**Vibratory bowl counting and bagging machine: product brief**

**Who and why**
- Small contract packers and kit makers pack tiny parts by hand. They miscount, and cannot justify a full packing line.
- They need a floor-standing machine that sorts parts out of a vibrating bowl, counts them and delivers them in a chain of sealed bags made from plain film.

**What it must do**
- First job: nylon pins, 2.5 mm across and 15 mm long, one to a bag 28 mm long, at 15 bags a minute. Two pins must never count as one.
- Later jobs: up to 20 g a bag.
- Hold 1 kg of parts in the bowl.
- Bags no wider than 30 mm.
- One person changes the film without tools.

**What it must fit**
- Heat-sealing polyethylene film, 54 mm wide, in rolls up to 158 mm across on 76 mm cores.
- 230 V single phase, 640 W at most.
- Shop air, 6 bar, 6 mm hose.
- Floor space 900 x 900 mm, height 1,750 mm, mass 75 kg.

**Surroundings and safety**
- Dry rooms, IP20.
- Stays upright when someone leans on it with 100 N at 1 m height, from any side.
- Openings to ISO 13857, electrics to EN 60204-1. After an emergency stop it restarts only by a deliberate act.

**Business**
- 30 machines a year.
- Parts and labour under 12,000 euros a machine; special tooling under 3,000 euros in all.

**Who makes it**
- We are a small machine builder with machining, welding, sheet-metal and assembly shops. Local suppliers offer castings, mouldings, printed parts, gears, springs, extrusions, coatings, rubber goods and circuit boards.

---

**One pin at a time, falling straight down**

A pin weighs 0.08 g (74 mm³ of nylon). Weighing that beside a shaking bowl is hopeless, so I count with a light barrier while the parts fall. The film, the feed and the sealing then stack under the fall line, and the bowl sits on top. A bowl at bench height would be easier to fill, but needs a conveyor and another drive to lift parts about half a metre. I accept a bowl rim at 1,411 mm.

Counting is only as good as the separation before it. The bowl's track narrows from 12 mm to a 2.5 mm ledge, off which a second pin drops back. The chute's mouth is 4.8 mm wide, less than two pins at 5.0. An air jet blows a pin that rides on another over a low sill, back into the bowl.

The magnet pulls 200 N. Six steel leaves, leaning 20°, turn this into 200 x tan 20° x 0.07 m = 5.1 N m of twist. At a full 1° of twist a leaf moves 1.3 mm over its free 39 mm, and bends to 3 x 205,000 x 0.5 x 1.3 / 39² = 263 MPa. The twist also bends it on edge, which adds about 300 MPa. At work the bowl turns less than half as far, so about 250 MPa remain. They reverse 50 times a second, and the leaves fret where they are clamped, so their life isn't shown yet: the strip's fatigue strength there must be worked out, and an endurance run must confirm it. I estimate the resonance at 55 Hz against a 50 Hz pull, so the last tuning happens on the machine. Rubber buffers at about 17 Hz pass 1 / ((50/17)² - 1) = 13 % of the shaking to the frame.

The bowl, 250 mm across with 2.5 turns of track, would need a mould that eats the tooling money, or long milling. I have it laser sintered in PA12. Pins slide back on bare nylon, so track and chute get a 1 mm polyurethane lining.

**Folding the film round a tube**

Two webs, face to face, would make a chain 54 mm wide and need a second unwind and a second side seam. One web folded in half gives 27 mm and one side seam. The film runs over a milled shoulder that folds it round the 6 mm fill tube. Pins drop inside the fold, through a 5 mm bore, to 50 mm above the jaws' middle.

Two 30 mm rubber wheels pull the film beside the tube. A stepper drives them through a 2:1 belt, and its steps measure the bag: 28 mm is 107° of wheel. I leave out an encoder to save cost. The drive's 1 N m gives 67 N at the rim, against about 3 N of film tension plus friction on the shoulder. Gears turn the second wheel, which swings away for threading.

The head hangs on two 10 mm rods, so it slides sideways until the tube stands over the jaws. With 5 kg on two rods, each 54 mm free, bending is 25 x 27 / 98 = 7 MPa.

The film lifts a dancer, whose weight otherwise pulls a brake strap tight round a drum. With the strap's thumb screw out, the dancer drops and leaves 167 mm for the 158 mm roll. The spindle lifts out of open cradles and a hand knob frees the front hub.

**Pressing, heating and cooling**

Constantly hot bars would let go of the seam while the polyethylene is still soft. I use thin resistance bands that heat in pulses and cool before the jaws open. Each gives 71 W over 40 x 3 mm, or 0.6 W/mm². Two cross seams with a toothed knife between them take 10 mm of a bag, which leaves 18 mm for the 15 mm pin. The knife leaves 1 mm ties, so the bags stay a chain.

I want about 0.13 N/mm² on two lands of 150 x 4 mm, hence 160 N. Two springs of 12.3 N/mm, squeezed 6.5 mm, give it. A solenoid suits the side seam, where 6 mm of stroke and 42 N are enough, but one of that size starts with only 25 N and the cross jaws travel about 18 mm each. So a gear motor turns a crank once a bag, and a rocker moves both jaws toward the film. Its 5 N m on a 12.2 mm throw is 410 N in the rod, and 410 x 30 / (2 x 26) = 237 N at each jaw even in mid-stroke. The carriers run on 12 mm rods in ball bushes.

**Frame, plates and covers for 30 machines**

A welded frame wants a fixture and machined pads. Slotted 30 mm aluminium profile is sawn, drilled and bolted, and lets me shift the mast and the base plate while setting up. A diagonal brace stiffens the rear.

Chassis plates are laser-cut aluminium, most of them 10 mm thick. A laser's hole is too rough for a bearing, so fits are reamed and threads tapped in jigs. The housing's covers are 1.5 mm steel, laser cut, bent where they need it, and coated. Bag funnel, nip guard, stop well and counter bezels are sintered too, since none justifies a mould. Bearings, motors, solenoids, relays and supplies are catalogue parts.

**Wiring, building and reaching things again**

Power parts stand on the base plate beside the jaws. Leads to the moving jaw have slack for its travel. Cables for the bowl and its sensors climb a slotted duct to a connector on the deck. Each earth lead to the base plate has its own screw.

I build stand, base and jaws first and turn one jaw cycle by hand. Covers, head and unwind follow, then tower, bowl, mast and counter. For service, once the film is drawn out, the front of the hood slides off under the head to reach bands, pads and knife, and a rear hatch opens on the control board and jaw drive.

**Against the brief**

The model that follows does not yet have the sealer's guard and the control board's keyed sockets called for below, which hold up its release; the bowl's load waits for the buyer's answer.

- Size: met, 780 x 805 x 1,570 mm. The counter's power cable is cut short and runs close behind the counter; with slack it would hang about 170 mm further out on the right, and make the machine 950 mm wide.
- Mass: estimated at 65 kg; to be weighed.
- Leaning: met if the mass holds. I estimate the centre of mass 0.25 m inside the nearest line of feet, so 65 x 9.81 x 0.25 m = 159 N m resists 100 N m.
- Rate: 1.0 s of crank, 2.2 s shut and 0.14 s of feed fit a 3.5 s cycle, or 17 bags a minute. Sealing times are estimates; to be tested.
- Single counts: to be tested with real pins.
- Bowl load: steel has the room, since 1 kg lies about 20 mm deep. Its mass draws the resonance toward 50 Hz, so the drive must be tuned and tried with the bowl both full and nearly empty. Missed for nylon pins: 1 kg needs some 1.75 litres, which would bury the track. Will the buyer accept fillings of 0.15 kg, which lie about as deep as the steel and last about two hours at 15 bags a minute? If not, a larger bowl and drive must be worked out.
- 20 g a bag: to be tested. A short bag crammed round does not pass the 7.5 mm outlet, so large counts need longer bags, filled after the feed.
- Bag size: met, 27 mm wide and 28 mm long.
- Film roll: met for 158 mm across and 54 mm wide. The hubs' plugs are turned to 75 mm, since 76 mm like the core would leave no play, and the sprung side discs hold the roll. Whether 1 mm of play is enough is to be tested on real cores.
- Tool-free change: to be tested by hand, with the sealer's guard in place.
- Supply: 230 V and 6 bar on a 6 mm hose, met. Rated outputs add up to 465 W, and 563 W in a heat pulse; losses must stay under 77 W, to be measured.
- ISO 13857: missed at the side sealer, whose 5.5 mm gap is open to the right and still needs a guard. It must be fixed, keep fingers out from the right, from above and from below, and let the film be threaded without tools. Met at the jaws and feed wheels. The film slot is 6 mm with the jaws 23 mm behind it, where the standard asks for 10. The bag outlet is 7.5 mm with moving parts over 20 mm away, the distance asked for. The feed wheels sit at least 2.5 mm behind a 4 mm slot, which asks for 2.
- EN 60204-1 and IP20: to be tested.
- Restart: met; a reset button and then the start key. The panel fills the console's front, so one stop button sits in the right flank, and the operator must reach round for it. A second one, wired in series with it, therefore stands on the stand's front rail, within the operator's reach.
- Cost: not costed. Profile frame, laser-cut plates, sintered parts and the missing encoder serve it. Parts and labour must still be priced against 12,000 euros a machine, and the jigs and any extrusion die for the counter's case ends against the 3,000 euros for tooling; no piece needs a mould of its own.

The jaw motor's driver chip would overheat on a bare board, so the control board gets vias and ground copper under it; how warm the chip then runs is to be measured. One weak spot remains on this board. The two jaw sensors' plugs can be swapped, and so can the two thermistors', so their leads are marked and each is tried by hand before the heaters are. That leaves the fault open to the next repair, so the board must get keyed sockets before release.

design.py (build123d, millimetres) builds the pieces and their assembly, and ends with product, the parts list, where each made piece names the folder of its shop programs. Its other words: bodies: what moves as one, the first standing still; joins: how the copies of a body hold; joints: a tree, each at 0 in the pose drawn; stops: copies that meet at the end of a range; loops: pins that close a linkage; couples: gears, screws, belts and cables; followers: pushed along until they touch; springs: their two ends; cables: drawn only; order: each copy with the way it comes from, and how far; show: about six seconds of the product at work; slings: cloth or cord fast to two bodies; bends: pressed aside as the other moves; yearly: how many are made in a year; spec: the ratings, loads, sizes and flows of such a product; drives: what moves each axis; tools: tool points with their payload. Part 1 of 7:

FILE: design.py
"""Counting and bagging machine: a vibratory bowl counts small parts into a chain of bags, which is folded and sealed from one roll of film."""

import math
from collections import defaultdict
from contextlib import contextmanager

from build123d import *


RIGHT, LEFT, BACK, FRONT, UP, DOWN = (Vector(v) for v in ((1, 0, 0), (-1, 0, 0), (0, 1, 0), (0, -1, 0), (0, 0, 1), (0, 0, -1)))
CUT = Mode.SUBTRACT
PITCH = {3: 0.5, 4: 0.7, 5: 0.8, 6: 1, 8: 1.25, 14: 1}  # ISO metric; M14 is the solenoids' fine thread
CLEAR = {3: 3.4, 4: 4.5, 5: 5.5, 6: 6.6, 8: 9}  # ISO 273 medium
HEAD = {3: 5.5, 4: 7, 5: 8.5, 6: 10, 8: 13}  # ISO 4762
KEY = {3: 2.5, 4: 3, 5: 4, 6: 5, 8: 6}
SMALL_KEY = {3: 2, 4: 2.5, 5: 3, 6: 4, 8: 5}
SHEET = 1.5  # covers


def sin(degrees):
    return math.sin(math.radians(degrees))


def cos(degrees):
    return math.cos(math.radians(degrees))


def tan(degrees):
    return math.tan(math.radians(degrees))


def polar(radius, degrees, centre=(0, 0)):
    return centre[0] + radius * cos(degrees), centre[1] + radius * sin(degrees)


def grid(us, vs):
    return [(u, v) for u in us for v in vs]


def pair(half, middle=0):
    return middle - half, middle + half


def on_x(x, spots):
    return [(x, y, z) for y, z in spots]


def on_y(y, spots):
    return [(x, y, z) for x, z in spots]


def on_z(z, spots):
    return [(x, y, z) for x, y in spots]


def seat(at, way=UP, across=None):
    """A place whose z axis points along way."""
    return Location(Plane(origin=at, x_dir=across, z_dir=way))


# ---- Stand and tower: 30 x 30 profile with 8 mm slots
PROFILE, PROFILE_CORE, SLOT, SLOT_LIP = 30, 6.8, 8.2, 2.1
HALF = PROFILE / 2
BOLT_SINK, BOLT_THREAD = 10, 24
BEARING_GRIP, DOWEL_GRIP, DOWEL_SLIP = 0.01, 0.02, 0.02  # the seats of ball bearings are K7; dowels are pressed into P7 and slip into F7
BEARING_FLANGE = {608: (25, 1.5), 625: (18, 1)}  # F608ZZ and F625ZZ: each pair holds its shaft between its two flanges
FOOT_H, STAND_H, DECK_H = 13, 720, 1205
LEG_X, FRONT_Y, MID_Y, REAR_Y = 265, 15, 520, 610
TOWER_X, TOWER_Y, POST_Y = -42, 780, 460
TOP_Z, LOW_Z, DECK_Z = STAND_H - HALF, 285, DECK_H - HALF
CROSS_Z, TOWER_TIE_Z, DECK_TIE_Y = LOW_Z + PROFILE, 255, 750
DECK_CORNER, DECK_T = 60, 4
DECK_X, DECK_Y = (-LEG_X - HALF, TOWER_X + HALF), (POST_Y - HALF, TOWER_Y + HALF)
CORNER_MIDDLE = DECK_X[1] - DECK_CORNER / 2 - HALF * cos(45), DECK_Y[0] + DECK_CORNER / 2 + HALF * cos(45)
DECK_SCREWS = [(-LEG_X, 620), (-LEG_X, 720), (-190, POST_Y), (-110, POST_Y), CORNER_MIDDLE, (TOWER_X, 530), (TOWER_X, 720)]
JUNCTION_AT = -LEG_X, 505
JUNCTION_SCREWS = grid([-LEG_X], pair(20, JUNCTION_AT[1]))
GUSSET, GUSSET_WALL = 28, 4.5
BRACE_ENDS, BRACE_W, BRACE_T = [(8, TOP_Z), (230, CROSS_Z)], 15, 4
TIE_MOUNT, TIE_MOUNT_Z = (14, 10, 6), (385, 1085)
DUCT, DUCT_Z, DUCT_SCREWS, DUCT_GAPS, DECK_LEAD = 25, (280, 1170), (400, 1050), (324, 1136), (-235, 720)

# ---- Film line
TUBE_X, FILM_Y, TUBE_D, TUBE_BORE = -95, 322, 6, 5
FILM_W, FILM_T, BAG_L, FILM_SLOT = 54, 0.1, 28, 6  # ISO 13857 asks for 10 mm behind a 6 mm slot; the jaws lie 23 behind the hood's
CHAIN_X = TUBE_X + 4.5 - FILM_W / 2, TUBE_X + 4.5
FUNNEL_D, FUNNEL_Z, FUNNEL_SOCKET, TUBE_END = 20, (1350, 1392), 8, 990

# ---- Bowl feeder; its datum is the middle of the base's underside
BOWL_AT, MOUNT_H, MOUNT_D, MOUNT_GAP = (-148, 555), 20, 20, 10
MOUNT_SINK = MOUNT_H - MOUNT_GAP  # the buffers stand in pockets of the base, and carry the feeder at 17 Hz
MOUNTS = [polar(72, 90 + 120 * k) for k in range(3)]
DRIVE_D, DRIVE_BASE_H, TOP_PLATE_D, TOP_PLATE_Z = 198, 30, 196, (99, 109)
LEAF_R, LEAF_LEAN, LEAF_W, LEAF_L, LEAF_T, LEAF_HOLES = 70, 20, 19, 69, 0.5, 27
SPACER_L, SPACER_T, SPRING_BLOCK_W, SPRING_BLOCK_H, SPRING_BLOCK_BACK = 15, 2, 25, 16, 28
SPRING_BLOCK_SCREWS, LEAF_SCREWS = grid(pair(6.5), [20]), pair(5)
LEAF_RISE, PACK_HALF = (TOP_PLATE_Z[0] - DRIVE_BASE_H) / 2, LEAF_T + SPACER_T / 2
MAGNET_PULL, MAGNET_GAP, SHIM_T, ARMATURE_T, MAGNET_FOOT = 200, 1.2, 1, 12, (40, 86, 4)
MAGNET_SCREWS, ARMATURE_SCREWS = grid([0], pair(35)), grid(pair(22), [0])
SHROUD_T, SHROUD_Z, SHROUD_SEAM, SHROUD_SCREWS, SHROUD_SCREW_Z = 1, (5, 97), -138, (-147, -129, 42), 21
SHROUD_LEAD, SHROUD_LEAD_D = 160, 9.5
CLIP_D, CLIP_W, CLIP_T, CLIP_LINER, CLIP_SCREW_X = 5, 12, 0.8, 1.5, 11.5  # a rubber-lined P-clip grips the magnet's lead
CLIP_R, CLIP_POST, CLIP_AXIS = 75, 20, CLIP_D / 2 + CLIP_LINER + CLIP_T  # it stands on a post inside the shroud
LEAD_CLIP = Rot(0, 0, SHROUD_LEAD) * Pos(CLIP_R, 0, DRIVE_BASE_H + CLIP_POST) * Rot(0, 0, 90)
SHROUD_LEAD_Z = DRIVE_BASE_H + CLIP_POST + CLIP_AXIS
DRIVE_EARTH, COIL_EARTH, SHROUD_PLAY = (-66, 0), (-46, -6), 0.2
BOWL_D, BOWL_H, BOWL_BAND, BOWL_NECK_D, BOWL_NECK_H, BOWL_WALL = 250, 83, 20, 150, 15, 4
BOWL_FLOOR, BOWL_FLOOR_R, BOWL_CROWN, BOWL_WASHER_H = 9, 63, 6, 10
TRACK_TURNS, TRACK_W, TRACK_TOP, TRACK_TILT, OUTLET_R, BOWL_DOWEL = 2.5, 12, 74, 8, 119, (0, 45)
LEDGE_W, LEDGE_ENDS, LINING_T = 2.5, (45, 180), 1  # between these angles before the outlet the track narrows to one part, and a second drops back
TO_FUNNEL = math.dist(BOWL_AT, (TUBE_X, FILM_Y))
BOWL_TURN = math.degrees(math.atan2(FILM_Y - BOWL_AT[1], TUBE_X - BOWL_AT[0]) + math.acos(OUTLET_R / TO_FUNNEL))
CHUTE_L, CHUTE_X, CHUTE_Z, CHUTE_GROOVE = round(math.sqrt(TO_FUNNEL**2 - OUTLET_R**2)) - 6, (-6, 14), (-6, 8), 4
CHUTE_SCREWS, CHUTE_SPARE, CHUTE_LUG, JET_Y, JET_Z = grid([8.5], (-8, -34)), (6, -72), 12, -41, 4
CHUTE_FLOOR, CHUTE_MOUTH, CHUTE_WINDOW, CHUTE_SILL = TRACK_TOP - 1.5, (4.8, 20), (-48, -26), 2.8  # parts step down into a mouth too narrow for two

# ---- Sensor mast
MAST_AT, MAST_D, MAST_TOP = (-298, 490), 12, 1570
CLAMP, CLAMP_Y, ARM_OFFSET, SLIT = 30, (-40, 22), -18, 1
CLAMP_ARM_SCREW, CLAMP_MAST_SCREW = -32, 14
MAST_FOOT_X, MAST_FOOT_Y, MAST_FOOT_SCREWS = (-17, -LEG_X - HALF - MAST_AT[0]), pair(23), grid(pair(15), [0])
LEVEL_Z, LEVEL_TURN, LEVEL_ARM, LEVEL_PLATE = 1544, 6, (-44, 220), ((179, 221), (-44, 10))
LEVEL_ARM_SCREWS, LEVEL_SENSOR_SCREWS, SENSOR_PLATE_T = grid((190, 211), [0]), grid((199, 215), [-16]), 5
COUNT_Z, COUNT_REACH = 1449, math.dist(MAST_AT, (TUBE_X, FILM_Y))
COUNT_TURN = math.degrees(math.atan2(FILM_Y - MAST_AT[1], TUBE_X - MAST_AT[0]))
COUNT_ARM = -16, round(COUNT_REACH) + 28
FORK_LEAN, FORK_Z, FORK_GAP, FORK_LEG, FORK_THROAT = 14, (-58, 13), 30, 19, -28
FORK_ARM_SCREWS, BEAM_Z, BEAM_SCREWS = grid((-26, 14), [0]), -44, [(2, -8), (-2, 8)]

# ---- Housing; its datum is on the floor under the middle of the front rail
BASE_T, BASE_X, BASE_Y = 6, pair(240), (20, 570)
DECK = STAND_H + BASE_T
PILLAR_X, PILLAR_Y, WALL_TOP, HOUSING_BACK = (-237.5, -210), 366, 893, 530
HOOD_X, HOOD_Y, HOOD_Z, HOOD_LIP = (-239.5, 79.5), 222, 977, 45
SLOT_X, GUIDE_GAP, HOOD_LEAD, HOOD_EARTH = (-140, 18), pair(11, FILM_Y), (-140, 505), (-228, 298)
RIDGE = [(401, HOOD_Z + 0.5), (412, 1006), (445, 1006), (445, HOOD_Z + SHEET), (465, HOOD_Z + SHEET)]
HOOD_SPLIT = RIDGE[0][0]  # the hood's front slides off under the head, and parts from its rear under the ridge
CONSOLE_X, CONSOLE_TOP, PANEL_FOOT, PANEL_LEAN, PANEL_L, PANEL_T = (80, 240), 980, (22, 730), 24, 274, 3
CONSOLE_MID = sum(CONSOLE_X) / 2
RIB_T, RIB_W, CORNER_BAR, CORNER_BAR_H = 10, 20, 15, 244
RIB_X = CONSOLE_X[0] + SHEET, CONSOLE_X[1] - SHEET - RIB_T
RIB_FOOT_SCREWS, RIB_TOP_SCREWS, RIB_PANEL_STUDS = (80, 300, 480), (288, 362), (60, 170)
BASE_SCREWS = grid((-170, 40, CONSOLE_MID), [MID_Y])
RIB_BACK_SCREWS, GROMMET_HOLE, GLAND_HOLE = (DECK + RIB_W / 2, CONSOLE_TOP - 12), 20, 16.2  # glands M16 x 1.5
EARTH_POINTS = {"supply": (219, 320), "cover": (219, 345), "inlet": (219, 410), "wall": (219, 435), "counter": (112, 96)}  # one lead to a screw, EN 60204-1
WALL_EARTH, COVER_EARTH, CHEEK_EARTH, TAG_L, TAG_T, LOCK_WASHER = (172, 872), (110, 775), (-60, 10), 12, 0.8, (7.6, 4.1, 0.9)
PILLAR_SCREWS, SIDE_SCREWS = (757, 876), (745, 910)
BAR_X = PILLAR_X[0] + SHEET + CORNER_BAR / 2
CORNER_BARS = [(BAR_X + 2, PILLAR_Y + SHEET + CORNER_BAR / 2), (BAR_X, HOUSING_BACK - SHEET - CORNER_BAR / 2)]
GUIDE_X, FRONT_GUIDE, REAR_GUIDE, GUIDE_SCREWS = (-146, 22), (8, 4), (20, 8), (-132, 8)
RIDGE_SCREWS = grid((-215, 20), [457])
INLET_AT, FUSES_AT, REAR_LEADS, CLINCH_HOLE = (195, 915), grid((180, 205), [790]), [(-20, 770), (20, 770)], 5.4
HATCH_AT, HATCH_WAY, HATCH_LAP, VENTS = (-70, 868), (240, 140), 12, range(-49, 50, 14)  # to the control board and the jaw drive
HATCH_SCREWS = grid(*[pair(size / 2 + 4, middle) for size, middle in zip(HATCH_WAY, HATCH_AT)])
STOP_AT, WELL_D, WELL_DEEP, WELL_T, RESET_AT = (270, 860), 76, 25, 3, (-56, 0)  # in the console's right flank, at the operator's hand
WELL_FLANGE, WELL_SCREWS = ((-70, 48), pair(48)), grid((-62, 40), pair(40))
STATION_X, STATION_BOX, STATION_SCREWS, STOP_LEAD = 25, (64, 50, 55), grid(pair(40), [0]), (95, 775)  # a second stop button, on the front rail
SUPPLY_AT, TRANSFORMER_AT, RELAYS_AT, SAFETY_AT = (CONSOLE_MID, 232), (CONSOLE_MID, 382), grid(pair(30, CONSOLE_MID), [470]), (CONSOLE_MID, 135)
SUPPLY_HOLES, RELAY_HOLES, SAFETY_HOLES = grid(pair(38.5), pair(58.5)), grid([0], pair(23.8)), grid(pair(54), [0])
MONITOR_AT, MONITOR_HOLES, MONITOR_H, MONITOR_EYE = (123, 514), grid(pair(24), [0]), 60, 25
CONTROL_AT, CONTROL_SIZE, CONTROL_HOLES, CONTROL_LIFT, BOARD_T = (-80, 462), (200, 84), grid((-94, 0, 94), pair(36)), 10, 1.6
CONTROL_PLUGS = {"supply": (80, 12), "drive supply": (76, 30), "jaw motor": (38, 30), "valve": (56, 30), "counter": (20, 30), "head": (-60, 30), "knife": (16, -30), "tilt": (36, -30), "home": (50, -30), "panel": (72, -30), "relays": (80, -10), "shut": (-34, -30), "cross heat": (-50, -30), "seam heat": (-64, -30)}
PLUG_H = 9

# ---- Cross jaws; their datum is in the film's plane, midway between the cheeks
JAW_X, JAW_Z = -66, 940
CHEEK_IN, CHEEK_T, CHEEK_FRONT, CHEEK_BACK = 132, 10, -86.5, 204
CHEEK_Z = DECK - JAW_Z, HOOD_Z - SHEET - JAW_Z
BULKHEAD_Y, BULKHEAD_TOP, BULKHEAD_SCREWS, CHEEK_FOOT_SCREWS = (84, 94), 15, (-60, -190), (110, 168)
CHEEK_UNDER, GUARD_Y, GUARD_KNEE, GUARD_RISE, GUARD_SCREWS = -42, (-96, 79), -12, 32, (18, 50)
WALL_Y = FILM_Y + BULKHEAD_Y[0] - SHEET
WALL_SCREWS, HOOD_LIP_SCREWS, HOOD_TOP_SCREWS = [(-122, -80), (110, -80), (-7, -205)], grid((-148, 124), [3]), (18, 155, 190)
TIE_Z, TIE_T, TIE_SCREW_Z = (-8, 17), 12, 7
BUSH_BOND = 0.03  # room for retaining compound round a ball bush
ROD_D, ROD_X, BUSH_D, CARRIER_L, CARRIER_DEEP, CARRIER_Z = 12, 101, 21, 234, 30, (-14.5, 20.5)
ROCKER_Y, ROCKER_D, JOURNAL_D, LEVER_R, LEVER_T, LEVER_OPEN, LEVER_SWING = 140.5, 12, 10, 26, 10, 80, 48
DRIVE_ARM, CONROD_L, REAR_LINK_L, FRONT_LINK_L, LINK_PIN_Z = 30, 99, 82, 206, 14
LINK_T, LINK_EYE, LINK_W, LINK_PIN_L = 5, 16, 10, 6
LINK_PLAY = (LINK_PIN_L - LINK_T) / 2
CRANK_D, CRANK_T, CRANK_R = 40, 18, DRIVE_ARM * sin(LEVER_SWING / 2)
PIN_A, PIN_B = polar(-LEVER_R, LEVER_OPEN, (ROCKER_Y, 0)), polar(LEVER_R, LEVER_OPEN, (ROCKER_Y, 0))
PIN_C = polar(DRIVE_ARM, LEVER_SWING / 2, (ROCKER_Y, 0))
JAW_SENSORS = PIN_A, polar(-LEVER_R, LEVER_OPEN - LEVER_SWING - 9, (ROCKER_Y, 0))  # open and shut; the pin's head reaches the second in the last 2 degrees
CRANK_AT = PIN_C[0], -CONROD_L
REAR_JAW_Y = PIN_A[0] - math.sqrt(REAR_LINK_L**2 - (PIN_A[1] + LINK_PIN_Z) ** 2)
FRONT_JAW_Y = PIN_B[0] - math.sqrt(FRONT_LINK_L**2 - (PIN_B[1] - LINK_PIN_Z) ** 2)
GEAR_MOTOR_HOLES = [polar(22, 45 + 90 * k, CRANK_AT) for k in range(4)]
CROSS_BAR_L, SEAM_BAR_L, BAR_T, BAR_DEEP, END_BLOCK_L = 150, 80, 10, 20.6, 10
TAPE_T, BAND_T, BAND_W, TAB_W, STRIP_T, LAND_W = 0.08, 0.1, 3, 9, 0.5, 4
HEATED_L = 40  # a band is copper-plated, and stays cold, but for this length over the film
TENSIONER_T, TENSIONER_KNEE, TENSIONER_LEAN, TENSIONER_R, TENSIONER_FREE = 0.4, 10.5, 8, 2, 3  # a leaf at each end pulls the band with 15 N
LAND_Z = (LAND_W - BAR_T) / 2  # a bar is bevelled to a land beside the knife, so that both seams take 10 mm of a bag
BAR_FACE = TAPE_T + BAND_T + STRIP_T
BAR_BACK, TERMINAL_Y, END_SCREW_Y, INSERT_HOLE = BAR_FACE + BAR_DEEP, 14.5, 7, 4  # the terminals have hexagon heads, and room for a spanner from the side
CROSS_BAR_Z, CROSS_BAR_SCREWS, KNIFE_X = 6, pair(62), sum(CHAIN_X) / 2 - JAW_X
CROSS_PROBE, SEAM_PROBE = (KNIFE_X, 14), (-13.5, 14)  # thermistors
PAD_T, PAD_BAR, PAD_GAP, PAD_GUIDES, SPRING_POCKET = 5, (15, 25), 10, pair(50), 14
KNIFE_L, KNIFE_T, KNIFE_DEEP, KNIFE_TOOTH, KNIFE_NOTCH, KNIFE_BACK, KNIFE_PIN, STROKE = 40, 1, 12, 5, 6, 2, 32, 6
KNIFE_SOLENOID, SEAM_SOLENOID, SOLENOID_NOSE, PLUNGER_D, GUIDE_L = (32, 48), (38, 64), 10, 8, 40
BAG_THROAT, BAG_MOUTH, BAG_FUNNEL_H, BAG_FUNNEL_WALL = (34, 7.5), (54, 30), 19, 2  # ISO 13857 asks for 20 mm behind a slot of up to 8 mm
BAG_SPIGOT_PLAY, BAG_SPIGOT_LEAD = 0.4, 0.5  # the throat runs on through the jaw guard as a spigot, flush with its underside
BAG_FLANGE, BAG_FLANGE_T, BAG_FUNNEL_SCREWS = (pair(25, KNIFE_X), (-10, 30)), 3, grid(pair(16, KNIFE_X), [23])

# ---- Sealing head; its datum is on the head plate's right face, where the feed wheels meet
HEAD_X, FEED_Z = -139, 1032
TUBE_IN_HEAD = TUBE_X - HEAD_X
HEAD_POST, HEAD_POST_Z = (15, 25), (900, 1172)
HEAD_POST_SCREWS, HEAD_POST_DOWELS = pair(17, 937), pair(30, 937)  # the dowels keep the funnel within 0.2 mm of its place
HEAD_ROD_D, HEAD_ROD_Y, HEAD_ROD_Z = 10, 30.5, (-25, 130)
HEAD_POST_X = JAW_X - CHEEK_IN - CHEEK_T - HEAD_POST[0]
HEAD_T, HEAD_Y, HEAD_Z = 15, (-48.5, 64), (-39, 142)
WHEEL_D, WHEEL_SQUEEZE, WHEEL_HUB_D, TYRE_W, WHEEL_X = 30, 0.5, 22, 10, (16, 34)
GEAR_X, GEAR_W, GEAR_MODULE, GEAR_TEETH, GEAR_HUB = (3, 16), 7, 1.5, 20, 20  # the teeth stay 1 mm in mesh with the pinch open
WHEEL_Y, SHAFT_D, COLLAR_D = WHEEL_D / 2, 8, 12
PINCH_X, PINCH_PIVOT, PINCH_FRONT, PUSH_AT = (-30.5, -15.5), (-22, 103), -32, (-19.5, 50)
PINCH_SWING, BEARING_PROUD = 1, BEARING_FLANGE[608][1]  # the pinch wheel opens by twice its swing
NIP_GAP, NIP_WALL, NIP_SLOT, NIP_FOOT, NIP_SCREWS = 1, 1.5, 4, 3, grid([41], pair(7))  # ISO 13857 asks for 2 mm behind a 4 mm slot
BELT_TEETH, BELT_W, PULLEY_TEETH, BELT_SPAN, MOTOR_Z = 140, 6, (40, 20), 109.8, 22  # GT2
MOTOR_AT = WHEEL_Y + math.sqrt(BELT_SPAN**2 - MOTOR_Z**2), MOTOR_Z
STEPPER_HOLES = grid(pair(23.57, MOTOR_AT[0]), pair(23.57, MOTOR_Z))  # NEMA 23
MOTOR_PLATE_T, MOTOR_PLATE_Y, MOTOR_PLATE_Z, MOTOR_PLATE_SCREWS = 5, (44, 158), (-12, 138), grid([55], (55, 105))
PULLEY_SPACER = 4
PULLEY_X = -HEAD_T - BEARING_PROUD - PULLEY_SPACER
SEAM_X, SEAM_Z, SEAM_GUIDES, SEAM_GAP = 29, 76, pair(27), STROKE - 0.5  # the bar meets its pad before the stroke ends
RELIEVED_BORE, BUSH_GRIP = 8.5, 0.04  # the upper bush guides the bar; the lower one only keeps it from turning
BELT_GUARD_Y, BELT_GUARD_Z, BELT_GUARD_LIFT, BELT_GUARD_SCREWS = (-2, 140), (-18, 36), 18, [(76, 13), (88, 15)]
BELT_GUARD_NOTCH = -11, 21  # the pinch arm fills it
SEAM_BLOCK, SEAM_BLOCK_SCREWS, SPARE_SCREWS = ((0, 42), (30, 50), (38, 140)), grid([38], (62, 115)), grid([12], (123, 134))
ANVIL, ANVIL_SCREWS, SEAM_PAD_T = ((0, 35), (-23, -3), (31, 121)), grid([-13], (45, 85)), 3
COVER_X, COVER_Z, COVER_DEEP, COVER_SCREW, EDGE_SCREWS = (-45, 43), (-6, 126), (55, 42), 108, (-14, 134)
LATCH_X, LATCH_Y, LATCH_CAM, LATCH_SCREWS = (-25, -8), -63, 10, (33, 67)
TRAY_X, TRAY_Y, TRAY_Z, TRAY_SCREWS, STAY_AT, STAY_D = (-HEAD_T, 81), (95, 160), (58, 138), grid([146], (75, 122)), (124, 61), 8
TERMINAL_AT, TERMINAL_SCREWS, TRAY_EARTH = (52, 102), pair(12), (73, 123)
UPRIGHT_X, FOOT_BLOCK, FOOT_BLOCK_SCREWS = (-29, 1), ((6, 48), 15), grid([-HEAD_T / 2], (21, 41))
SPLICE_Z, SPLICE_T, SPLICE_SCREWS, SPLICE_FOOT_SCREWS = (143, 213), 5, grid((-22, -6), (167, 200)), grid((-21, -8), [149.5])
UPRIGHT_Z, UPRIGHT_T = (159, 296), 8
TUBE_CLAMP, TUBE_CLAMP_SCREW, TUBE_PINCH = ((-27, 58), pair(6), (281, 296)), -12, 53
SHOULDER_X, SHOULDER_Z, SHOULDER_W, SHOULDER_BORE = (UPRIGHT_X[0], 117), (214, 267), 72, 7
CREST_X, COLLAR_SLOPE, BACK_SLOPE = (TUBE_IN_HEAD + 3, TUBE_IN_HEAD + 6), 45, 32  # from the rollers to the chain every fibre of the film runs 340, within 1 %
COLLAR_HALF, COLLAR_CREASE = 3.5, 38  # the collar runs on along both sides of the slit, past the film's edges
SHOULDER_ARM_H, SHOULDER_ARM_BACK, SHOULDER_SCREW_X, SHOULDER_SLOT, SHOULDER_PLATE = 14, -1, -21, (-22, -14), ((UPRIGHT_X[0], -8), 2)
SHOULDER_ARM_Z = SHOULDER_Z[0] + SHOULDER_ARM_H / 2
COLLAR_END = CREST_X[0] - (SHOULDER_Z[1] - SHOULDER_Z[0] - SHOULDER_ARM_H) / tan(COLLAR_SLOPE)
FILM_EDGE = CHAIN_X[0] - HEAD_X
EDGE_GUIDE = pair(3, FILM_EDGE - 3.5), pair(6), (228, 244)
EDGE_GUIDE_PINS = grid([sum(EDGE_GUIDE[0]) / 2], (231, 235))

# ---- Unwind; its datum is on the spindle, in the middle of the film
ROLL_X, ROLL_Z, ROLL_D, CORE_D, SPINDLE_D, SPINDLE_Y = 167, 1065, 158, 76, 12, (-221, 236)
ROLL_POST_X = RIB_X[0] + RIB_T - ROLL_X, RIB_X[0] + RIB_T + 20 - ROLL_X
ROLL_POST_MID = sum(ROLL_POST_X) / 2
FRONT_POST_Y, REAR_POST_Y, FRONT_POST_Z, REAR_POST_Z = (-182, -170), (226, 238), (-150, 113), (DECK - ROLL_Z, 18)
FRONT_POST_SCREWS, REAR_POST_SCREWS, POST_SPARES = (-98, -135), pair(5, ROLL_POST_MID), (-14.5, -35)
TIE_BAR_W, TIE_BAR_END, TIE_BAR_Z = 15, 52, (95, 107)
SUPPORT_T, SUPPORT_Z, SUPPORT_END, SUPPORT_SCREWS, KEEPER_T, KEEPER_SCREWS = 10, (-12, 10), 42, (-6.5, 4.5), 5, grid(pair(16), [0])
FRONT_SUPPORT_Y, REAR_SUPPORT_Y = pair(SUPPORT_T / 2, sum(FRONT_POST_Y) / 2), pair(SUPPORT_T / 2, sum(REAR_POST_Y) / 2)
CRADLE_W, SPINDLE_PLAY = 21.2, 0.5
DISC_D, DISC_T, DISC_SCREWS, HUB_D, PLUG_L, RING_L = 90, 4, [polar(21, 95 + 120 * k) for k in range(3)], 25, 20, 11
ROLL_PLAY, HUB_POCKET, RING_SPIGOT = 3, (19, 29), 9  # a spring in the front hub takes up a roll that is 3 mm wider or narrower
HUB_L = -(FRONT_SUPPORT_Y[1] + KEEPER_T + RING_L) - FILM_W / 2 - ROLL_PLAY
CORE_PLAY = 1  # the plugs only centre the roll; the sprung discs hold it
DRUM_D, DRUM_Y, STRAP_W, STRAP_T = 60, (192, 212), 16, 1
ANCHOR, ANCHOR_Z = 12, -22
DANCER_AT, DANCER_REST, DANCER_SWING, DANCER_T, DANCER_W, DANCER_PLAY = (33, -3), 4, 30, 5, 20, 0.5
DANCER_ROLLER, DANCER_TIE, DANCER_ROLLER_D, DANCER_TIE_D, DANCER_STOP_R = 75, 92, 10, 8, 22
DANCER_DROP = 18  # it hangs on the brake strap; unhooked it drops so far, and opens 167 mm for the roll
DANCER_Y = FRONT_SUPPORT_Y[0] - DANCER_PLAY, REAR_SUPPORT_Y[1] + DANCER_PLAY
STRAP_BLOCK_LEAN, STRAP_BLOCK_END = -25, 20
GUIDE_ROLLERS, GUIDE_ROLLER_D, GUIDE_HALF, GUIDE_CHEEK_T = [(-34, 117), (-17, 109)], 14, 33, 5
GUIDE_BLOCK, GUIDE_BLOCK_SCREW, GUIDE_BLOCK_BOLTS = ((-72, -52), (107, 127)), (-58, 120), grid([ROLL_POST_MID], pair(15))
RAMP_T, RAMP_SLOPE, RAMP_L, RAMP_Y, RAMP_KNEE, RAMP_SCREWS = 3, 27, 80, (-72, 52), -84, grid([ROLL_POST_MID], (-60, 43))
EDGE_PIN_D, EDGE_PIN_L, EDGE_PIN_AT = 16, 53, 64  # they stand 5 past the film

# ---- Panels; a panel's datum lies on its face
OVERLAY_T, OVERLAY_EDGE, BOARD_DEEP, KEY_SIZE, CODER, SCREEN = 1, 3, 14, 17, (6, 14), (78, 14)
PANEL_KEYS = grid((-37.5, -12.5, 12.5, 37.5), (52, 77)) + [(-2, 115)]
PANEL_CODERS = [(-44, 183, 3), (-22, 183, 1), (-5, 183, 1), (17, 183, 3), (46, 183, 3), (-18, 138, 1), (-2, 138, 1)]
PANEL_SCREEN, PANEL_KNOBS, PANEL_LAMPS, PANEL_PEEP = (0, 231), [(-36, 138), (39, 138)], [(39, 115), (-39, 115), (-19, 115)], (-29, 115)
PANEL_BOARD, PANEL_POSTS = (pair(64), (36, 254)), grid(pair(58), (44, 155, 246)) + [(0, 64.5), (20, 115)]
PANEL_PLUGS = {"link": (0, 100), "supply": (-36, 84), "bagger": (-36, -18), "relay": (-36, -84), "speaker": (-14, 92), "sensors": (-36, -50)}
DIAL_TICKS, DIAL_R = range(-30, 211, 40), (8, 11)

# ---- Counter; its datum is the middle of its top panel's face
COUNTER_AT, COUNTER_W, COUNTER_L, COUNTER_H, COUNTER_T = (364, 308, 764), 142, 466, 295, 2
BEZEL_H, BEZEL_RIM, BEZEL_WALL, BEZEL_LEDGE = 22, 6, 3, 3
CASE_X, CASE_Y, CASE_WALL = COUNTER_W / 2 - BEZEL_WALL - 0.5, COUNTER_L / 2 - BEZEL_WALL - 0.5, 3
CASE_Z = -COUNTER_H + COUNTER_T + BEZEL_LEDGE, -COUNTER_T - BEZEL_LEDGE
CASE_RETURN, CASE_RETURN_T, CASE_CHANNEL, CASE_PORTS = 26, 5, (20, 6), grid(pair(48), pair(CASE_Y - 8))
CASE_SCREW_X, CASE_SCREW_Z, CASE_EARTH = 35, (TOP_Z - COUNTER_AT[2], -244), (-10, -165)
CASE_SIDE_Y, CASE_SIDE_Z = CASE_Y - 19, (-32, -210)
HANGER_T, HANGER_L, HANGER_SCREWS, BRACKET_T = 10, (565, 625), ((50, 490), (FRONT_Y, REAR_Y)), 8
COUNTER_KEYS, COUNTER_CODERS, COUNTER_SCREEN = grid((1, 27), (0, 26, 52, 78)), [(-2, -51, 1), (-2, -75, 3)], (-33, 38)
COUNTER_KNOBS, COUNTER_OVERLAY = grid([26], (-55, -80)), (pair(56), pair(103))
GRILLE_AT, GRILLE_SLOTS, GRILLE_PITCH, GRILLE_L, SPEAKER_SCREWS = (0, 167), 10, 5.5, (32, 54), grid(pair(25), pair(25))
COUNTER_BOARD, COUNTER_POSTS = (pair(54), pair(100)), grid(pair(48), pair(94)) + [(14, 39), (14, -24)]
CARD_X, CARD_T, CARD_Z, CARD_RELAY, CARD_SUPPLY, COUNTER_LEADS = 22.5, 2, (-256, -46), (-120, -150), (40, -150), [(0, 130), (0, 170), (0, 90)]

# ---- Datums of the assemblies
DRIVE = Pos(*BOWL_AT, DECK_H + DECK_T + MOUNT_GAP)
BOWL = DRIVE * Pos(0, 0, TOP_PLATE_Z[1]) * Rot(0, 0, BOWL_TURN)
PACKS = [Rot(0, 0, 120 * k) * Pos(LEAF_R, 0, DRIVE_BASE_H + LEAF_RISE) for k in range(3)]
LEVEL = Pos(*MAST_AT, LEVEL_Z) * Rot(0, 0, LEVEL_TURN)
COUNT = Pos(*MAST_AT, COUNT_Z) * Rot(0, 0, COUNT_TURN)
JAWS = Pos(JAW_X, FILM_Y, JAW_Z)
SEALER = Pos(HEAD_X, FILM_Y, FEED_Z)
UNWIND = Pos(ROLL_X, FILM_Y, ROLL_Z)
DANCER = UNWIND * Pos(DANCER_AT[0], 0, DANCER_AT[1]) * Rot(0, -DANCER_REST, 0)
RAMP = Pos(RAMP_KNEE, 0, TIE_BAR_Z[0]) * Rot(0, RAMP_SLOPE, 0)
PANEL = Pos(CONSOLE_MID, *PANEL_FOOT) * Rot(90 - PANEL_LEAN, 0, 0)
WELL = seat((CONSOLE_X[1], *STOP_AT), RIGHT, BACK)
STATION = Pos(STATION_X, FRONT_Y, STAND_H)
COUNTER = Pos(*COUNTER_AT)


def point(place, at=(0, 0, 0)):
    return (place * Pos(*at)).position


def heading(place, way):
    return point(place, way) - place.position


def slope_y(z, behind=0):
    """Where the console's sloping front, or a line so far behind it, stands at height z."""
    return PANEL_FOOT[0] + (z - PANEL_FOOT[1]) * tan(PANEL_LEAN) + (PANEL_T + behind) / cos(PANEL_LEAN)


CONSOLE_SCREWS = [(slope_y(z, RIB_W / 2), z) for z in (743, 921)] + [(390, DECK + RIB_W / 2), (390, CONSOLE_TOP - SHEET - RIB_W / 2)]
CONSOLE_BAR_X, CONSOLE_LEAD = (CONSOLE_MID - 2, RIB_X[1]), (115, 146)


# ======== Features: each adds to, or cuts from, the part that is being built


def block(x, y, z, mode=Mode.ADD):
    """A box between two values on each axis."""
    with Locations((sum(x) / 2, sum(y) / 2, sum(z) / 2)):
        Box(abs(x[1] - x[0]), abs(y[1] - y[0]), abs(z[1] - z[0]), mode=mode)


def boss(d, way, length, spots=((0, 0, 0),), mode=Mode.ADD):
    """Cylinders that stand on the spots and point along way."""
    with Locations(*[seat(at, way) for at in spots]):
        Cylinder(d / 2, length, align=(Align.CENTER, Align.CENTER, Align.MIN), mode=mode)


def holes(d, face, depth, spots):
    """Holes into the side that looks toward face."""
    boss(d, -face, depth, spots, CUT)


def clearance(m, face, depth, spots):
    holes(CLEAR[m], face, depth, spots)


def reamed(d, face, depth, spots):
    """Seats of pins, shafts, bushes and bearings."""
    holes(d, face, depth, spots)


def threaded(m, face, depth, spots):
    """Threads that run right through."""
    holes(m, face, depth, spots)


def tapped(m, face, depth, spots):
    """Blind threads, with three pitches of core hole under them."""
    holes(m, face, depth, spots)
    holes(m - PITCH[m], face, depth + 3 * PITCH[m], spots)


def counterbored(m, face, depth, spots, sink=None):
    clearance(m, face, depth, spots)
    holes(HEAD[m] + 1, face, sink or m + 0.5, spots)


def countersunk(m, face, depth, spots):
    """For ISO 10642 heads."""
    clearance(m, face, depth, spots)
    with Locations(*[seat(at, -face) for at in spots]):
        Cone(1.12 * m, m / 2, 0.62 * m, align=(Align.CENTER, Align.CENTER, Align.MIN), mode=CUT)


def outline(*corners):
    """A sketch through corners (u, v) or (u, v, radius)."""
    with BuildSketch() as sketch:
        with BuildLine():
            Polyline(*[c[:2] for c in corners], close=True)
        make_face()
        for u, v, radius in (c for c in corners if len(c) == 3 and c[2]):
            fillet(sketch.vertices().sort_by_distance((u, v, 0))[0], radius)
    return sketch.sketch


def rectangle(u, v, radius=0):
    return outline((u[0], v[0], radius), (u[1], v[0], radius), (u[1], v[1], radius), (u[0], v[1], radius))


def web(*eyes):
    """A sketch stretched round circles (u, v, radius), which are listed anticlockwise."""
    ways = [math.degrees(math.atan2(b[1] - a[1], b[0] - a[0]) - math.acos((a[2] - b[2]) / math.dist(a[:2], b[:2]))) for a, b in zip(eyes, eyes[1:] + eyes[:1])]
    with BuildSketch() as sketch:
        with BuildLine():
            for k, eye in enumerate(eyes):
                after = eyes[(k + 1) % len(eyes)]
                CenterArc(eye[:2], eye[2], ways[k - 1], (ways[k] - ways[k - 1]) % 360)
                Line(polar(eye[2], ways[k], eye), polar(after[2], ways[k], after))
        make_face()
    return sketch.sketch


def slot(a, b, width):
    return web((*a, width / 2), (*b, width / 2))


def arc_slot(radius, start, end, width):
    middle = (start + end) / 2
    with BuildSketch() as sketch:
        with BuildLine():
            for r in pair(width / 2, radius):
                ThreePointArc(*[polar(r, angle) for angle in (start, middle, end)])
            for angle, turn in ((start, -90), (end, 90)):
                ThreePointArc(polar(radius - width / 2, angle), polar(width / 2, angle + turn, polar(radius, angle)), polar(radius + width / 2, angle))
        make_face()
    return sketch.sketch


def slab(axis, span, sketch, mode=Mode.ADD):
    """A sketch extruded between two values of an axis; it is drawn in (y, z), (x, z) or (x, y)."""
    plane = {"x": Plane.YZ.offset(min(span)), "y": Plane.XZ.offset(-max(span)), "z": Plane.XY.offset(min(span))}[axis]
    extrude(plane * sketch, amount=abs(span[1] - span[0]), dir=plane.z_dir, mode=mode)


def folded(thickness, *path):
    """The section of a bent sheet: path is one of its faces, (u, v) or (u, v, inside radius), and the metal lies to the left of it."""
    ways = [(Vector(b[:2]) - Vector(a[:2])).normalized() for a, b in zip(path, path[1:])]
    near, far = [], []
    for (u, v, *radius), a, b in zip(path, ways[:1] + ways, ways + ways[-1:]):
        turn, other = a.cross(b).Z, Vector(u, v) + UP.cross(a + b) * (thickness / (1 + a.dot(b)))
        bent, inner = abs(turn) > 1e-6, radius[0] if radius else thickness
        near.append((u, v, bent * (inner + thickness * (turn > 0))))
        far.append((other.X, other.Y, bent * (inner + thickness * (turn < 0))))
    return outline(*near, *far[::-1])


def turned(*profile, mode=Mode.ADD):
    """A revolve about z through corners (radius, z)."""
    revolve(Plane.XZ * outline(*profile), Axis.Z, mode=mode)


def sleeve(outside, bore, length, start=0, lead=0):
    """A ring or a bar along z, with a lead-in on its outer edges."""
    r, end = outside / 2, start + length
    rim = [(r - lead, start), (r, start + lead), (r, end - lead), (r - lead, end)] if lead else [(r, start), (r, end)]
    turned((bore / 2, start), *rim, (bore / 2, end))


def hexagon(flats, z, mode=Mode.ADD):
    slab("z", z, outline(*[polar(flats / 2 / cos(30), 60 * k) for k in range(6)]), mode)


# ======== Stand and tower

SLOT_SHAPE = [(HALF, SLOT / 2), (HALF - SLOT_LIP, SLOT / 2), (HALF - SLOT_LIP, 8.25), (10, 8.25), (6, 4)]
PROFILE_VOIDS, PROFILE_VOID_D, PROFILE_R = grid(pair(11.5), pair(11.5)), 3.5, 2


def profile_corners():
    """The outline of the slotted profile, as (x, y, radius)."""
    side = [(x, -y, 0) for x, y in SLOT_SHAPE] + [(x, y, 0) for x, y in SLOT_SHAPE[::-1]] + [(HALF, HALF, PROFILE_R)]
    return [(round(x * cos(a) - y * sin(a), 3), round(x * sin(a) + y * cos(a), 3), r) for a in (0, 90, 180, 270) for x, y, r in side]


def profile(length, threads=(), bolts=()):
    """A length of profile along z: M8 threads in the ends that look toward threads, and sunk bolt holes (z, face)."""
    with BuildPart() as part:
        slab("z", (0, length), outline(*profile_corners()))
        holes(PROFILE_CORE, UP, length, [(0, 0, length)])
        holes(PROFILE_VOID_D, UP, length, on_z(length, PROFILE_VOIDS))
        for end in threads:
            holes(8, end, BOLT_THREAD, [(0, 0, length if end.Z > 0 else 0)])  # M8
        for z, face in bolts:
            counterbored(8, face, PROFILE, [face * HALF + UP * z], BOLT_SINK)
    return part.part


def make_front_leg():
    return profile(STAND_H - FOOT_H, [DOWN], [(z - FOOT_H, RIGHT) for z in (LOW_Z, TOP_Z)])


def make_rear_leg():
    return profile(STAND_H - FOOT_H, [DOWN], [(LOW_Z - FOOT_H, BACK), (CROSS_Z - FOOT_H, RIGHT), (TOP_Z - FOOT_H, RIGHT)])


def make_left_tower_leg():
    return profile(DECK_H - PROFILE - FOOT_H, [DOWN, UP], [(LOW_Z - FOOT_H, BACK), (TOP_Z - FOOT_H, BACK), (TOWER_TIE_Z - FOOT_H, LEFT)])


def make_right_tower_leg():
    return profile(DECK_H - PROFILE - FOOT_H, [DOWN, UP], [(TOWER_TIE_Z - FOOT_H, RIGHT)])


def make_tower_post():
    return profile(DECK_H - PROFILE - STAND_H)


def make_cross_rail():
    return profile(2 * LEG_X - PROFILE, [DOWN, UP])

def make_left_top_rail():
    return profile(TOWER_Y - FRONT_Y - PROFILE, [UP], [(y - PROFILE, LEFT) for y in (MID_Y, REAR_Y)])


def make_left_low_rail():
    return profile(TOWER_Y - FRONT_Y - PROFILE, [UP])


def make_right_top_rail():
    return profile(REAR_Y - FRONT_Y - PROFILE, [], [(MID_Y - PROFILE, RIGHT)])


def make_right_low_rail():
    return profile(REAR_Y - FRONT_Y - PROFILE, [UP])


def make_tower_tie():
    return profile(TOWER_X + LEG_X - PROFILE, [DOWN, UP])


def make_left_deck_rail():
    return profile(DECK_Y[1] - DECK_Y[0], [], [(y - DECK_Y[0], face) for y, face in ((POST_Y, LEFT), (DECK_TIE_Y, LEFT), (TOWER_Y, FRONT))])


def make_right_deck_rail():
    start = DECK_Y[0] + DECK_CORNER
    return profile(DECK_Y[1] - start, [], [(DECK_TIE_Y - start, RIGHT), (TOWER_Y - start, FRONT)])


def make_front_deck_rail():
    return profile(DECK_X[1] - DECK_CORNER + LEG_X - HALF, [DOWN])


CORNER_RAIL_L = DECK_CORNER / cos(45)


def make_corner_deck_rail():
    with BuildPart() as part:
        add(profile(CORNER_RAIL_L))
        slab("y", pair(PROFILE), outline((HALF + 1, -1), (HALF + 1, CORNER_RAIL_L + 1), (-HALF - 1, CORNER_RAIL_L - PROFILE - 1), (-HALF - 1, PROFILE + 1)), Mode.INTERSECT)  # mitres
    return part.part


def make_deck_plate():
    (left, right), (front, back) = ([v - mid for v in span] for span, mid in zip((DECK_X, DECK_Y), BOWL_AT))
    with BuildPart() as part:
        slab("z", (0, DECK_T), outline((left, front, 2), (right - DECK_CORNER, front), (right, front + DECK_CORNER), (right, back, 2), (left, back, 2)))
        countersunk(4, UP, DECK_T, [(x - BOWL_AT[0], y - BOWL_AT[1], DECK_T) for x, y in DECK_SCREWS])
        clearance(4, UP, DECK_T, [(x - BOWL_AT[0], y - BOWL_AT[1], DECK_T) for x, y in JUNCTION_SCREWS])
        clearance(6, UP, DECK_T, on_z(DECK_T, MOUNTS))
        holes(GROMMET_HOLE, UP, DECK_T, [(DECK_LEAD[0] - BOWL_AT[0], DECK_LEAD[1] - BOWL_AT[1], DECK_T)])  # the cables drop into the duct
    return part.part


def make_brace():
    ends = [(0, 0), (math.dist(*BRACE_ENDS), 0)]
    with BuildPart() as part:
        slab("z", (0, BRACE_T), slot(*ends, BRACE_W))
        clearance(6, UP, BRACE_T, on_z(BRACE_T, ends))
    return part.part


# ======== Bowl feeder


def pack_screws(flip):
    return [point(pack * Rot(flip, 0, 0), (x, y, -LEAF_RISE)) for pack in PACKS for x, y in SPRING_BLOCK_SCREWS]


def make_drive_base():
    with BuildPart() as part:
        sleeve(DRIVE_D - SHROUD_PLAY, 0, DRIVE_BASE_H, lead=1)
        tapped(4, UP, 8, on_z(DRIVE_BASE_H, [DRIVE_EARTH, COIL_EARTH]))
        holes(MOUNT_D + 5, DOWN, MOUNT_SINK, on_z(0, MOUNTS))
        tapped(6, DOWN, 12, on_z(MOUNT_SINK, MOUNTS))
        tapped(5, UP, 12, pack_screws(0) + on_z(DRIVE_BASE_H, MAGNET_SCREWS) + [point(LEAD_CLIP, (CLIP_SCREW_X, 0, -CLIP_POST))])
        for angle in SHROUD_SCREWS:
            tapped(5, Vector(polar(1, angle)), 10, [(*polar((DRIVE_D - SHROUD_PLAY) / 2, angle), SHROUD_SCREW_Z)])
    return part.part


def make_top_plate():
    low, high = TOP_PLATE_Z
    with BuildPart() as part:
        sleeve(TOP_PLATE_D, 0, high - low, lead=1)
        threaded(8, UP, high - low, [(0, 0, high - low)])
        threaded(5, DOWN, high - low, [(at.X, at.Y, 0) for at in pack_screws(180)])
        threaded(4, DOWN, high - low, on_z(0, [DRIVE_EARTH]))
        countersunk(5, UP, high - low, on_z(high - low, ARMATURE_SCREWS))
        reamed(6 - DOWEL_GRIP, UP, high - low, [point(Rot(0, 0, BOWL_TURN), (*BOWL_DOWEL, high - low))])
    return part.part


def make_spring_block():
    low, high = -LEAF_RISE, SPRING_BLOCK_H - LEAF_RISE
    lean = Rot(-LEAF_LEAN, 0, 0)
    with BuildPart() as part:
        slab("x", pair(SPRING_BLOCK_W / 2), outline((SPRING_BLOCK_BACK, low), (SPRING_BLOCK_BACK, high), *[(PACK_HALF / cos(LEAF_LEAN) + z * tan(LEAF_LEAN), z) for z in (high, low)]))
        clearance(5, UP, SPRING_BLOCK_H, on_z(high, SPRING_BLOCK_SCREWS))
        tapped(4, heading(lean, FRONT), 9, [point(lean, (x, PACK_HALF, -LEAF_HOLES)) for x in LEAF_SCREWS])
    return part.part


def make_leaf_spring():
    with BuildPart() as part:
        slab("y", (0, LEAF_T), rectangle(pair(LEAF_W / 2), pair(LEAF_L / 2), 2))
        clearance(4, FRONT, LEAF_T, on_y(0, grid(LEAF_SCREWS, pair(LEAF_HOLES))))
    return part.part


def make_leaf_spacer():
    with BuildPart() as part:
        slab("y", (0, SPACER_T), rectangle(pair(LEAF_W / 2), pair(SPACER_L / 2), 2))
        clearance(4, FRONT, SPACER_T, on_y(0, grid(LEAF_SCREWS, [0])))
    return part.part


def make_gap_shim():  # sets the magnet's gap
    with BuildPart() as part:
        slab("z", (0, SHIM_T), rectangle(pair(MAGNET_FOOT[0] / 2), pair(MAGNET_FOOT[1] / 2), 3))
        clearance(5, UP, SHIM_T, on_z(SHIM_T, MAGNET_SCREWS))
    return part.part


SHROUD_GAP = 0.5  # degrees at the seam


def make_shroud():
    r = DRIVE_D / 2
    with BuildPart() as part:
        revolve(Rot(0, 0, SHROUD_SEAM + SHROUD_GAP / 2) * (Plane.XZ * rectangle((r, r + SHROUD_T), SHROUD_Z)), Axis.Z, 360 - SHROUD_GAP)
        for angle, z, d in [*[(a, SHROUD_SCREW_Z, CLEAR[5]) for a in SHROUD_SCREWS], (SHROUD_LEAD, SHROUD_LEAD_Z, SHROUD_LEAD_D)]:
            holes(d, Vector(polar(1, angle)), 4, [(*polar(r + 2, angle), z)])
    return part.part


def bowl_wall(z):
    """The radius of the bowl's inner cone at height z."""
    return BOWL_FLOOR_R + (BOWL_D / 2 - BOWL_WALL - BOWL_FLOOR_R) * (z - BOWL_FLOOR) / (TRACK_TOP + 1 - BOWL_FLOOR)


def track_sections(section):
    """A ledge that climbs the wall clockwise, from the floor to the outlet; section draws it from the wall's radius, its height and its width."""
    count, foot, (near, far), sections = round(TRACK_TURNS * 16), BOWL_FLOOR - 2, LEDGE_ENDS, []
    for k in range(count + 1):
        z, angle = foot + (TRACK_TOP - foot) * k / count, 360 * TRACK_TURNS * (1 - k / count)
        share = min(max((angle - near) / (far - near), 0), 1)
        width = LEDGE_W + (TRACK_W - LEDGE_W) * (1 - cos(180 * share)) / 2
        sections.append(Rot(0, 0, angle) * (Plane.XZ * section(bowl_wall(z), z, width)))
    return sections


def on_track(wall, z, inward, down=0):
    """A corner of the track's section, which tilts toward the wall."""
    return wall - inward, z + inward * tan(TRACK_TILT) - down


def ledge_section(wall, z, width):
    return outline(on_track(wall, z, width, LINING_T), on_track(wall, z, -0.5, LINING_T), on_track(wall, z, width, 1.25 * width + 3))


def lining_section(wall, z, width):
    return outline(on_track(wall, z, width), on_track(wall, z, 0.2), on_track(wall, z, 1, LINING_T), on_track(wall, z, width, LINING_T))


def make_track_lining():  # parts slide back on bare polyamide
    with BuildPart() as part:
        loft(track_sections(lining_section))
        split(bisect_by=Plane.XY.offset(BOWL_FLOOR))
    return part.part


def make_bowl():
    rim, neck, knee, bed = BOWL_D / 2, BOWL_NECK_D / 2, BOWL_H - BOWL_BAND, CHUTE_FLOOR + CHUTE_Z[0]
    lug = OUTLET_R + CHUTE_X[1] + 1
    inside = [(rim - BOWL_WALL, BOWL_H), (rim - BOWL_WALL, TRACK_TOP + 1), (BOWL_FLOOR_R, BOWL_FLOOR), (42, BOWL_FLOOR), (14, BOWL_FLOOR + BOWL_CROWN), (0, BOWL_FLOOR + BOWL_CROWN)]
    with BuildPart() as part:
        loft(track_sections(ledge_section))
        split(bisect_by=Plane.XY.offset(3))
        turned((0, 0), (neck, 0), (neck, BOWL_NECK_H), (rim - 5, knee), (rim, knee), (rim, BOWL_H), *inside)
        block((OUTLET_R + CHUTE_X[0] - 3, lug), (-42, -0.5), (bed - CHUTE_LUG, bed + 1))  # seat of the chute
        block((OUTLET_R + CHUTE_X[0] - 0.5, lug + 1), (-70, 0.5), (bed, BOWL_H + 1), CUT)
        clearance(4, UP, CHUTE_LUG + 4, [(OUTLET_R + x, y, bed) for x, y in CHUTE_SCREWS])
        clearance(8, DOWN, BOWL_H, [(0, 0, 0)])
        holes(6.3, DOWN, 6, [(*BOWL_DOWEL, 0)])
    return part.part


CHUTE_WAIST, JET_D = (-45, -95), 1.5


def chute_plan():
    left, right = CHUTE_X
    return outline((left, 0), (left, -CHUTE_L, 2), (-left, -CHUTE_L, 2), (-left, CHUTE_WAIST[1], 20), (right, CHUTE_WAIST[0], 5), (right, 0))


def groove_plan():
    mouth, flare = CHUTE_MOUTH
    half = [(mouth / 2, 0), (CHUTE_GROOVE / 2, -flare), (CHUTE_GROOVE / 2, -CHUTE_L)]
    return outline(*half, *[(-x, y) for x, y in half[::-1]])


def make_chute():
    (left, right), (low, high) = CHUTE_X, CHUTE_Z
    with BuildPart() as part:
        slab("z", CHUTE_Z, chute_plan())
        slab("z", (-LINING_T, high), groove_plan(), CUT)
        block((left, 0), CHUTE_WINDOW, (CHUTE_SILL, high), CUT)  # the jet blows a part that rides on another over this sill, back into the bowl
        clearance(4, UP, high - low, on_z(high, CHUTE_SCREWS))
        tapped(3, UP, 7, [(*CHUTE_SPARE, high)])  # for a cover strip over parts that climb
        tapped(5, RIGHT, 6, [(right, JET_Y, JET_Z)])
        holes(JET_D, RIGHT, right, [(right, JET_Y, JET_Z)])
    return part.part


def make_chute_lining():
    with BuildPart() as part:
        slab("z", (-LINING_T, 0), groove_plan())
    return part.part


def make_bowl_washer():
    with BuildPart() as part:
        turned((CLEAR[8] / 2, 0), (14, 0), (14, 2), (8, BOWL_WASHER_H), (CLEAR[8] / 2, BOWL_WASHER_H))
    return part.part


# ======== Sensor mast


def bar(d, length, lead=0.0):
    with BuildPart() as part:
        sleeve(d, 0, length, lead=lead)
    return part.part


def make_mast():
    return bar(MAST_D, MAST_TOP - DECK_H + PROFILE)


def make_mast_foot():
    with BuildPart() as part:
        block(MAST_FOOT_X, MAST_FOOT_Y, pair(HALF))
        reamed(MAST_D, UP, PROFILE, [(0, 0, HALF)])
        block(pair(SLIT / 2), (MAST_FOOT_Y[0], 0), pair(HALF), CUT)
        counterbored(6, LEFT, MAST_FOOT_X[1] - MAST_FOOT_X[0], on_x(MAST_FOOT_X[0], MAST_FOOT_SCREWS))
    return part.part


def make_cross_clamp():
    half = CLAMP / 2
    with BuildPart() as part:
        block(pair(half), CLAMP_Y, pair(half))
        reamed(MAST_D, UP, CLAMP, [(0, 0, half)])
        reamed(MAST_D, LEFT, CLAMP, [(-half, ARM_OFFSET, 0)])
        block(pair(SLIT / 2), (0, CLAMP_Y[1]), pair(half), CUT)
        block(pair(half), (CLAMP_Y[0], ARM_OFFSET), pair(SLIT / 2), CUT)
        for face, y in ((UP, CLAMP_ARM_SCREW), (LEFT, CLAMP_MAST_SCREW)):
            threaded(5, face, CLAMP, [face * half + BACK * y])
            counterbored(5, face, half, [face * half + BACK * y])
    return part.part


def make_level_arm():
    with BuildPart() as part:
        boss(MAST_D, RIGHT, LEVEL_ARM[1] - LEVEL_ARM[0], [(LEVEL_ARM[0], 0, 0)])
        threaded(4, FRONT, MAST_D, on_y(-MAST_D / 2, LEVEL_ARM_SCREWS))
    return part.part


def make_level_plate():
    with BuildPart() as part:
        slab("y", (-SENSOR_PLATE_T, 0), rectangle(*LEVEL_PLATE, 1.5))
        clearance(4, BACK, SENSOR_PLATE_T, on_y(0, LEVEL_ARM_SCREWS + LEVEL_SENSOR_SCREWS))
    return part.part


def make_count_arm():
    with BuildPart() as part:
        boss(MAST_D, RIGHT, COUNT_ARM[1] - COUNT_ARM[0], [(COUNT_ARM[0], 0, 0)])
        threaded(4, BACK, MAST_D, [(COUNT_REACH + x, MAST_D / 2, z) for x, z in FORK_ARM_SCREWS])
    return part.part


def fork_spot(across, z):
    """A spot of the counting fork, whose legs lean."""
    return across + (BEAM_Z - z) * tan(FORK_LEAN), z


BEAM_HEADS = [Pos(x, SENSOR_PLATE_T, BEAM_Z) for x in pair((FORK_GAP + FORK_LEG) / 2)]  # upright behind the legs, on one optical axis
BEAM_HEAD_SCREWS = [point(head, at) for head in BEAM_HEADS for at in on_y(-SENSOR_PLATE_T, BEAM_SCREWS)]


def make_count_fork():
    inner, outer, (low, high) = FORK_GAP / 2, FORK_GAP / 2 + FORK_LEG, FORK_Z
    corners = [(-outer, high, 1), (-outer, low, 5), (-inner, low, 2), (-inner, FORK_THROAT, 3), (inner, FORK_THROAT, 3), (inner, low, 2), (outer, low, 5), (outer, high, 1)]
    with BuildPart() as part:
        slab("y", (0, SENSOR_PLATE_T), outline(*[(*fork_spot(u, z), r) for u, z, r in corners]))
        clearance(4, FRONT, SENSOR_PLATE_T, on_y(0, FORK_ARM_SCREWS))
        clearance(3, FRONT, SENSOR_PLATE_T, BEAM_HEAD_SCREWS)
    return part.part


# ======== Housing


def around(centre, spots):
    return [(centre[0] + x, centre[1] + y) for x, y in spots]


CHEEK_FEET = [(JAW_X + x, FILM_Y + y) for x, y in grid(pair(CHEEK_IN + CHEEK_T / 2), CHEEK_FOOT_SCREWS)]
RIB_FEET = grid([x + RIB_T / 2 for x in RIB_X], RIB_FOOT_SCREWS)
REAR_POST_FEET = [(ROLL_X + x, FILM_Y + sum(REAR_POST_Y) / 2) for x in REAR_POST_SCREWS]
RELAY_SCREWS = [at for centre in RELAYS_AT for at in around(centre, RELAY_HOLES)] + around(SAFETY_AT, SAFETY_HOLES) + around(MONITOR_AT, MONITOR_HOLES)


def make_base_plate():
    (left, right), (front, back), notch = BASE_X, BASE_Y, CONSOLE_X[0] - 3
    with BuildPart() as part:
        slab("z", (0, BASE_T), outline((notch, front, 3), (right + 3, front, 3), (right + 3, back, 3), (left, back, 3), (left, PILLAR_Y - 2, 3), (PILLAR_X[1] + 8, PILLAR_Y - 2, 3), (PILLAR_X[1] + 8, WALL_Y - 2, 3), (notch, WALL_Y - 2, 3)))
        clearance(6, UP, BASE_T, on_z(BASE_T, BASE_SCREWS))
        clearance(5, UP, BASE_T, on_z(BASE_T, CHEEK_FEET + RIB_FEET + REAR_POST_FEET + CORNER_BARS[:1]))
        countersunk(5, DOWN, BASE_T, on_z(0, CORNER_BARS[1:]))
        clearance(3, UP, BASE_T, on_z(BASE_T, around(SUPPLY_AT, SUPPLY_HOLES)))
        threaded(6, UP, BASE_T, on_z(BASE_T, [TRANSFORMER_AT]))
        threaded(4, UP, BASE_T, on_z(BASE_T, RELAY_SCREWS + list(EARTH_POINTS.values())))
        threaded(3, UP, BASE_T, on_z(BASE_T, around(CONTROL_AT, CONTROL_HOLES)))
    return part.part


def cheek():
    """What the two side plates of the jaw chassis share, from x = 0 to their thickness."""
    low, high = CHEEK_Z
    with BuildPart() as part:
        slab("x", (0, CHEEK_T), outline((CHEEK_FRONT, high), (CHEEK_FRONT, -6), (8, CHEEK_UNDER, 10), (BULKHEAD_Y[0], CHEEK_UNDER, 4), (BULKHEAD_Y[0], low), (CHEEK_BACK, low), (CHEEK_BACK, high)))
        slab("x", (0, CHEEK_T), rectangle((112, 185), (-190, -140), 10), CUT)  # cable way
        reamed(16, LEFT, CHEEK_T, [(0, ROCKER_Y, 0)])
        clearance(5, LEFT, CHEEK_T, on_x(0, grid([sum(BULKHEAD_Y) / 2], BULKHEAD_SCREWS)))
        tapped(5, DOWN, 12, on_z(low, grid([CHEEK_T / 2], CHEEK_FOOT_SCREWS)))
        tapped(5, FRONT, 12, [(CHEEK_T / 2, CHEEK_FRONT, TIE_SCREW_Z)])
        tapped(4, UP, 9, on_z(high, grid([CHEEK_T / 2], HOOD_TOP_SCREWS)))
        tapped(4, DOWN, 9, on_z(CHEEK_UNDER, grid([CHEEK_T / 2], GUARD_SCREWS)))
    return part.part
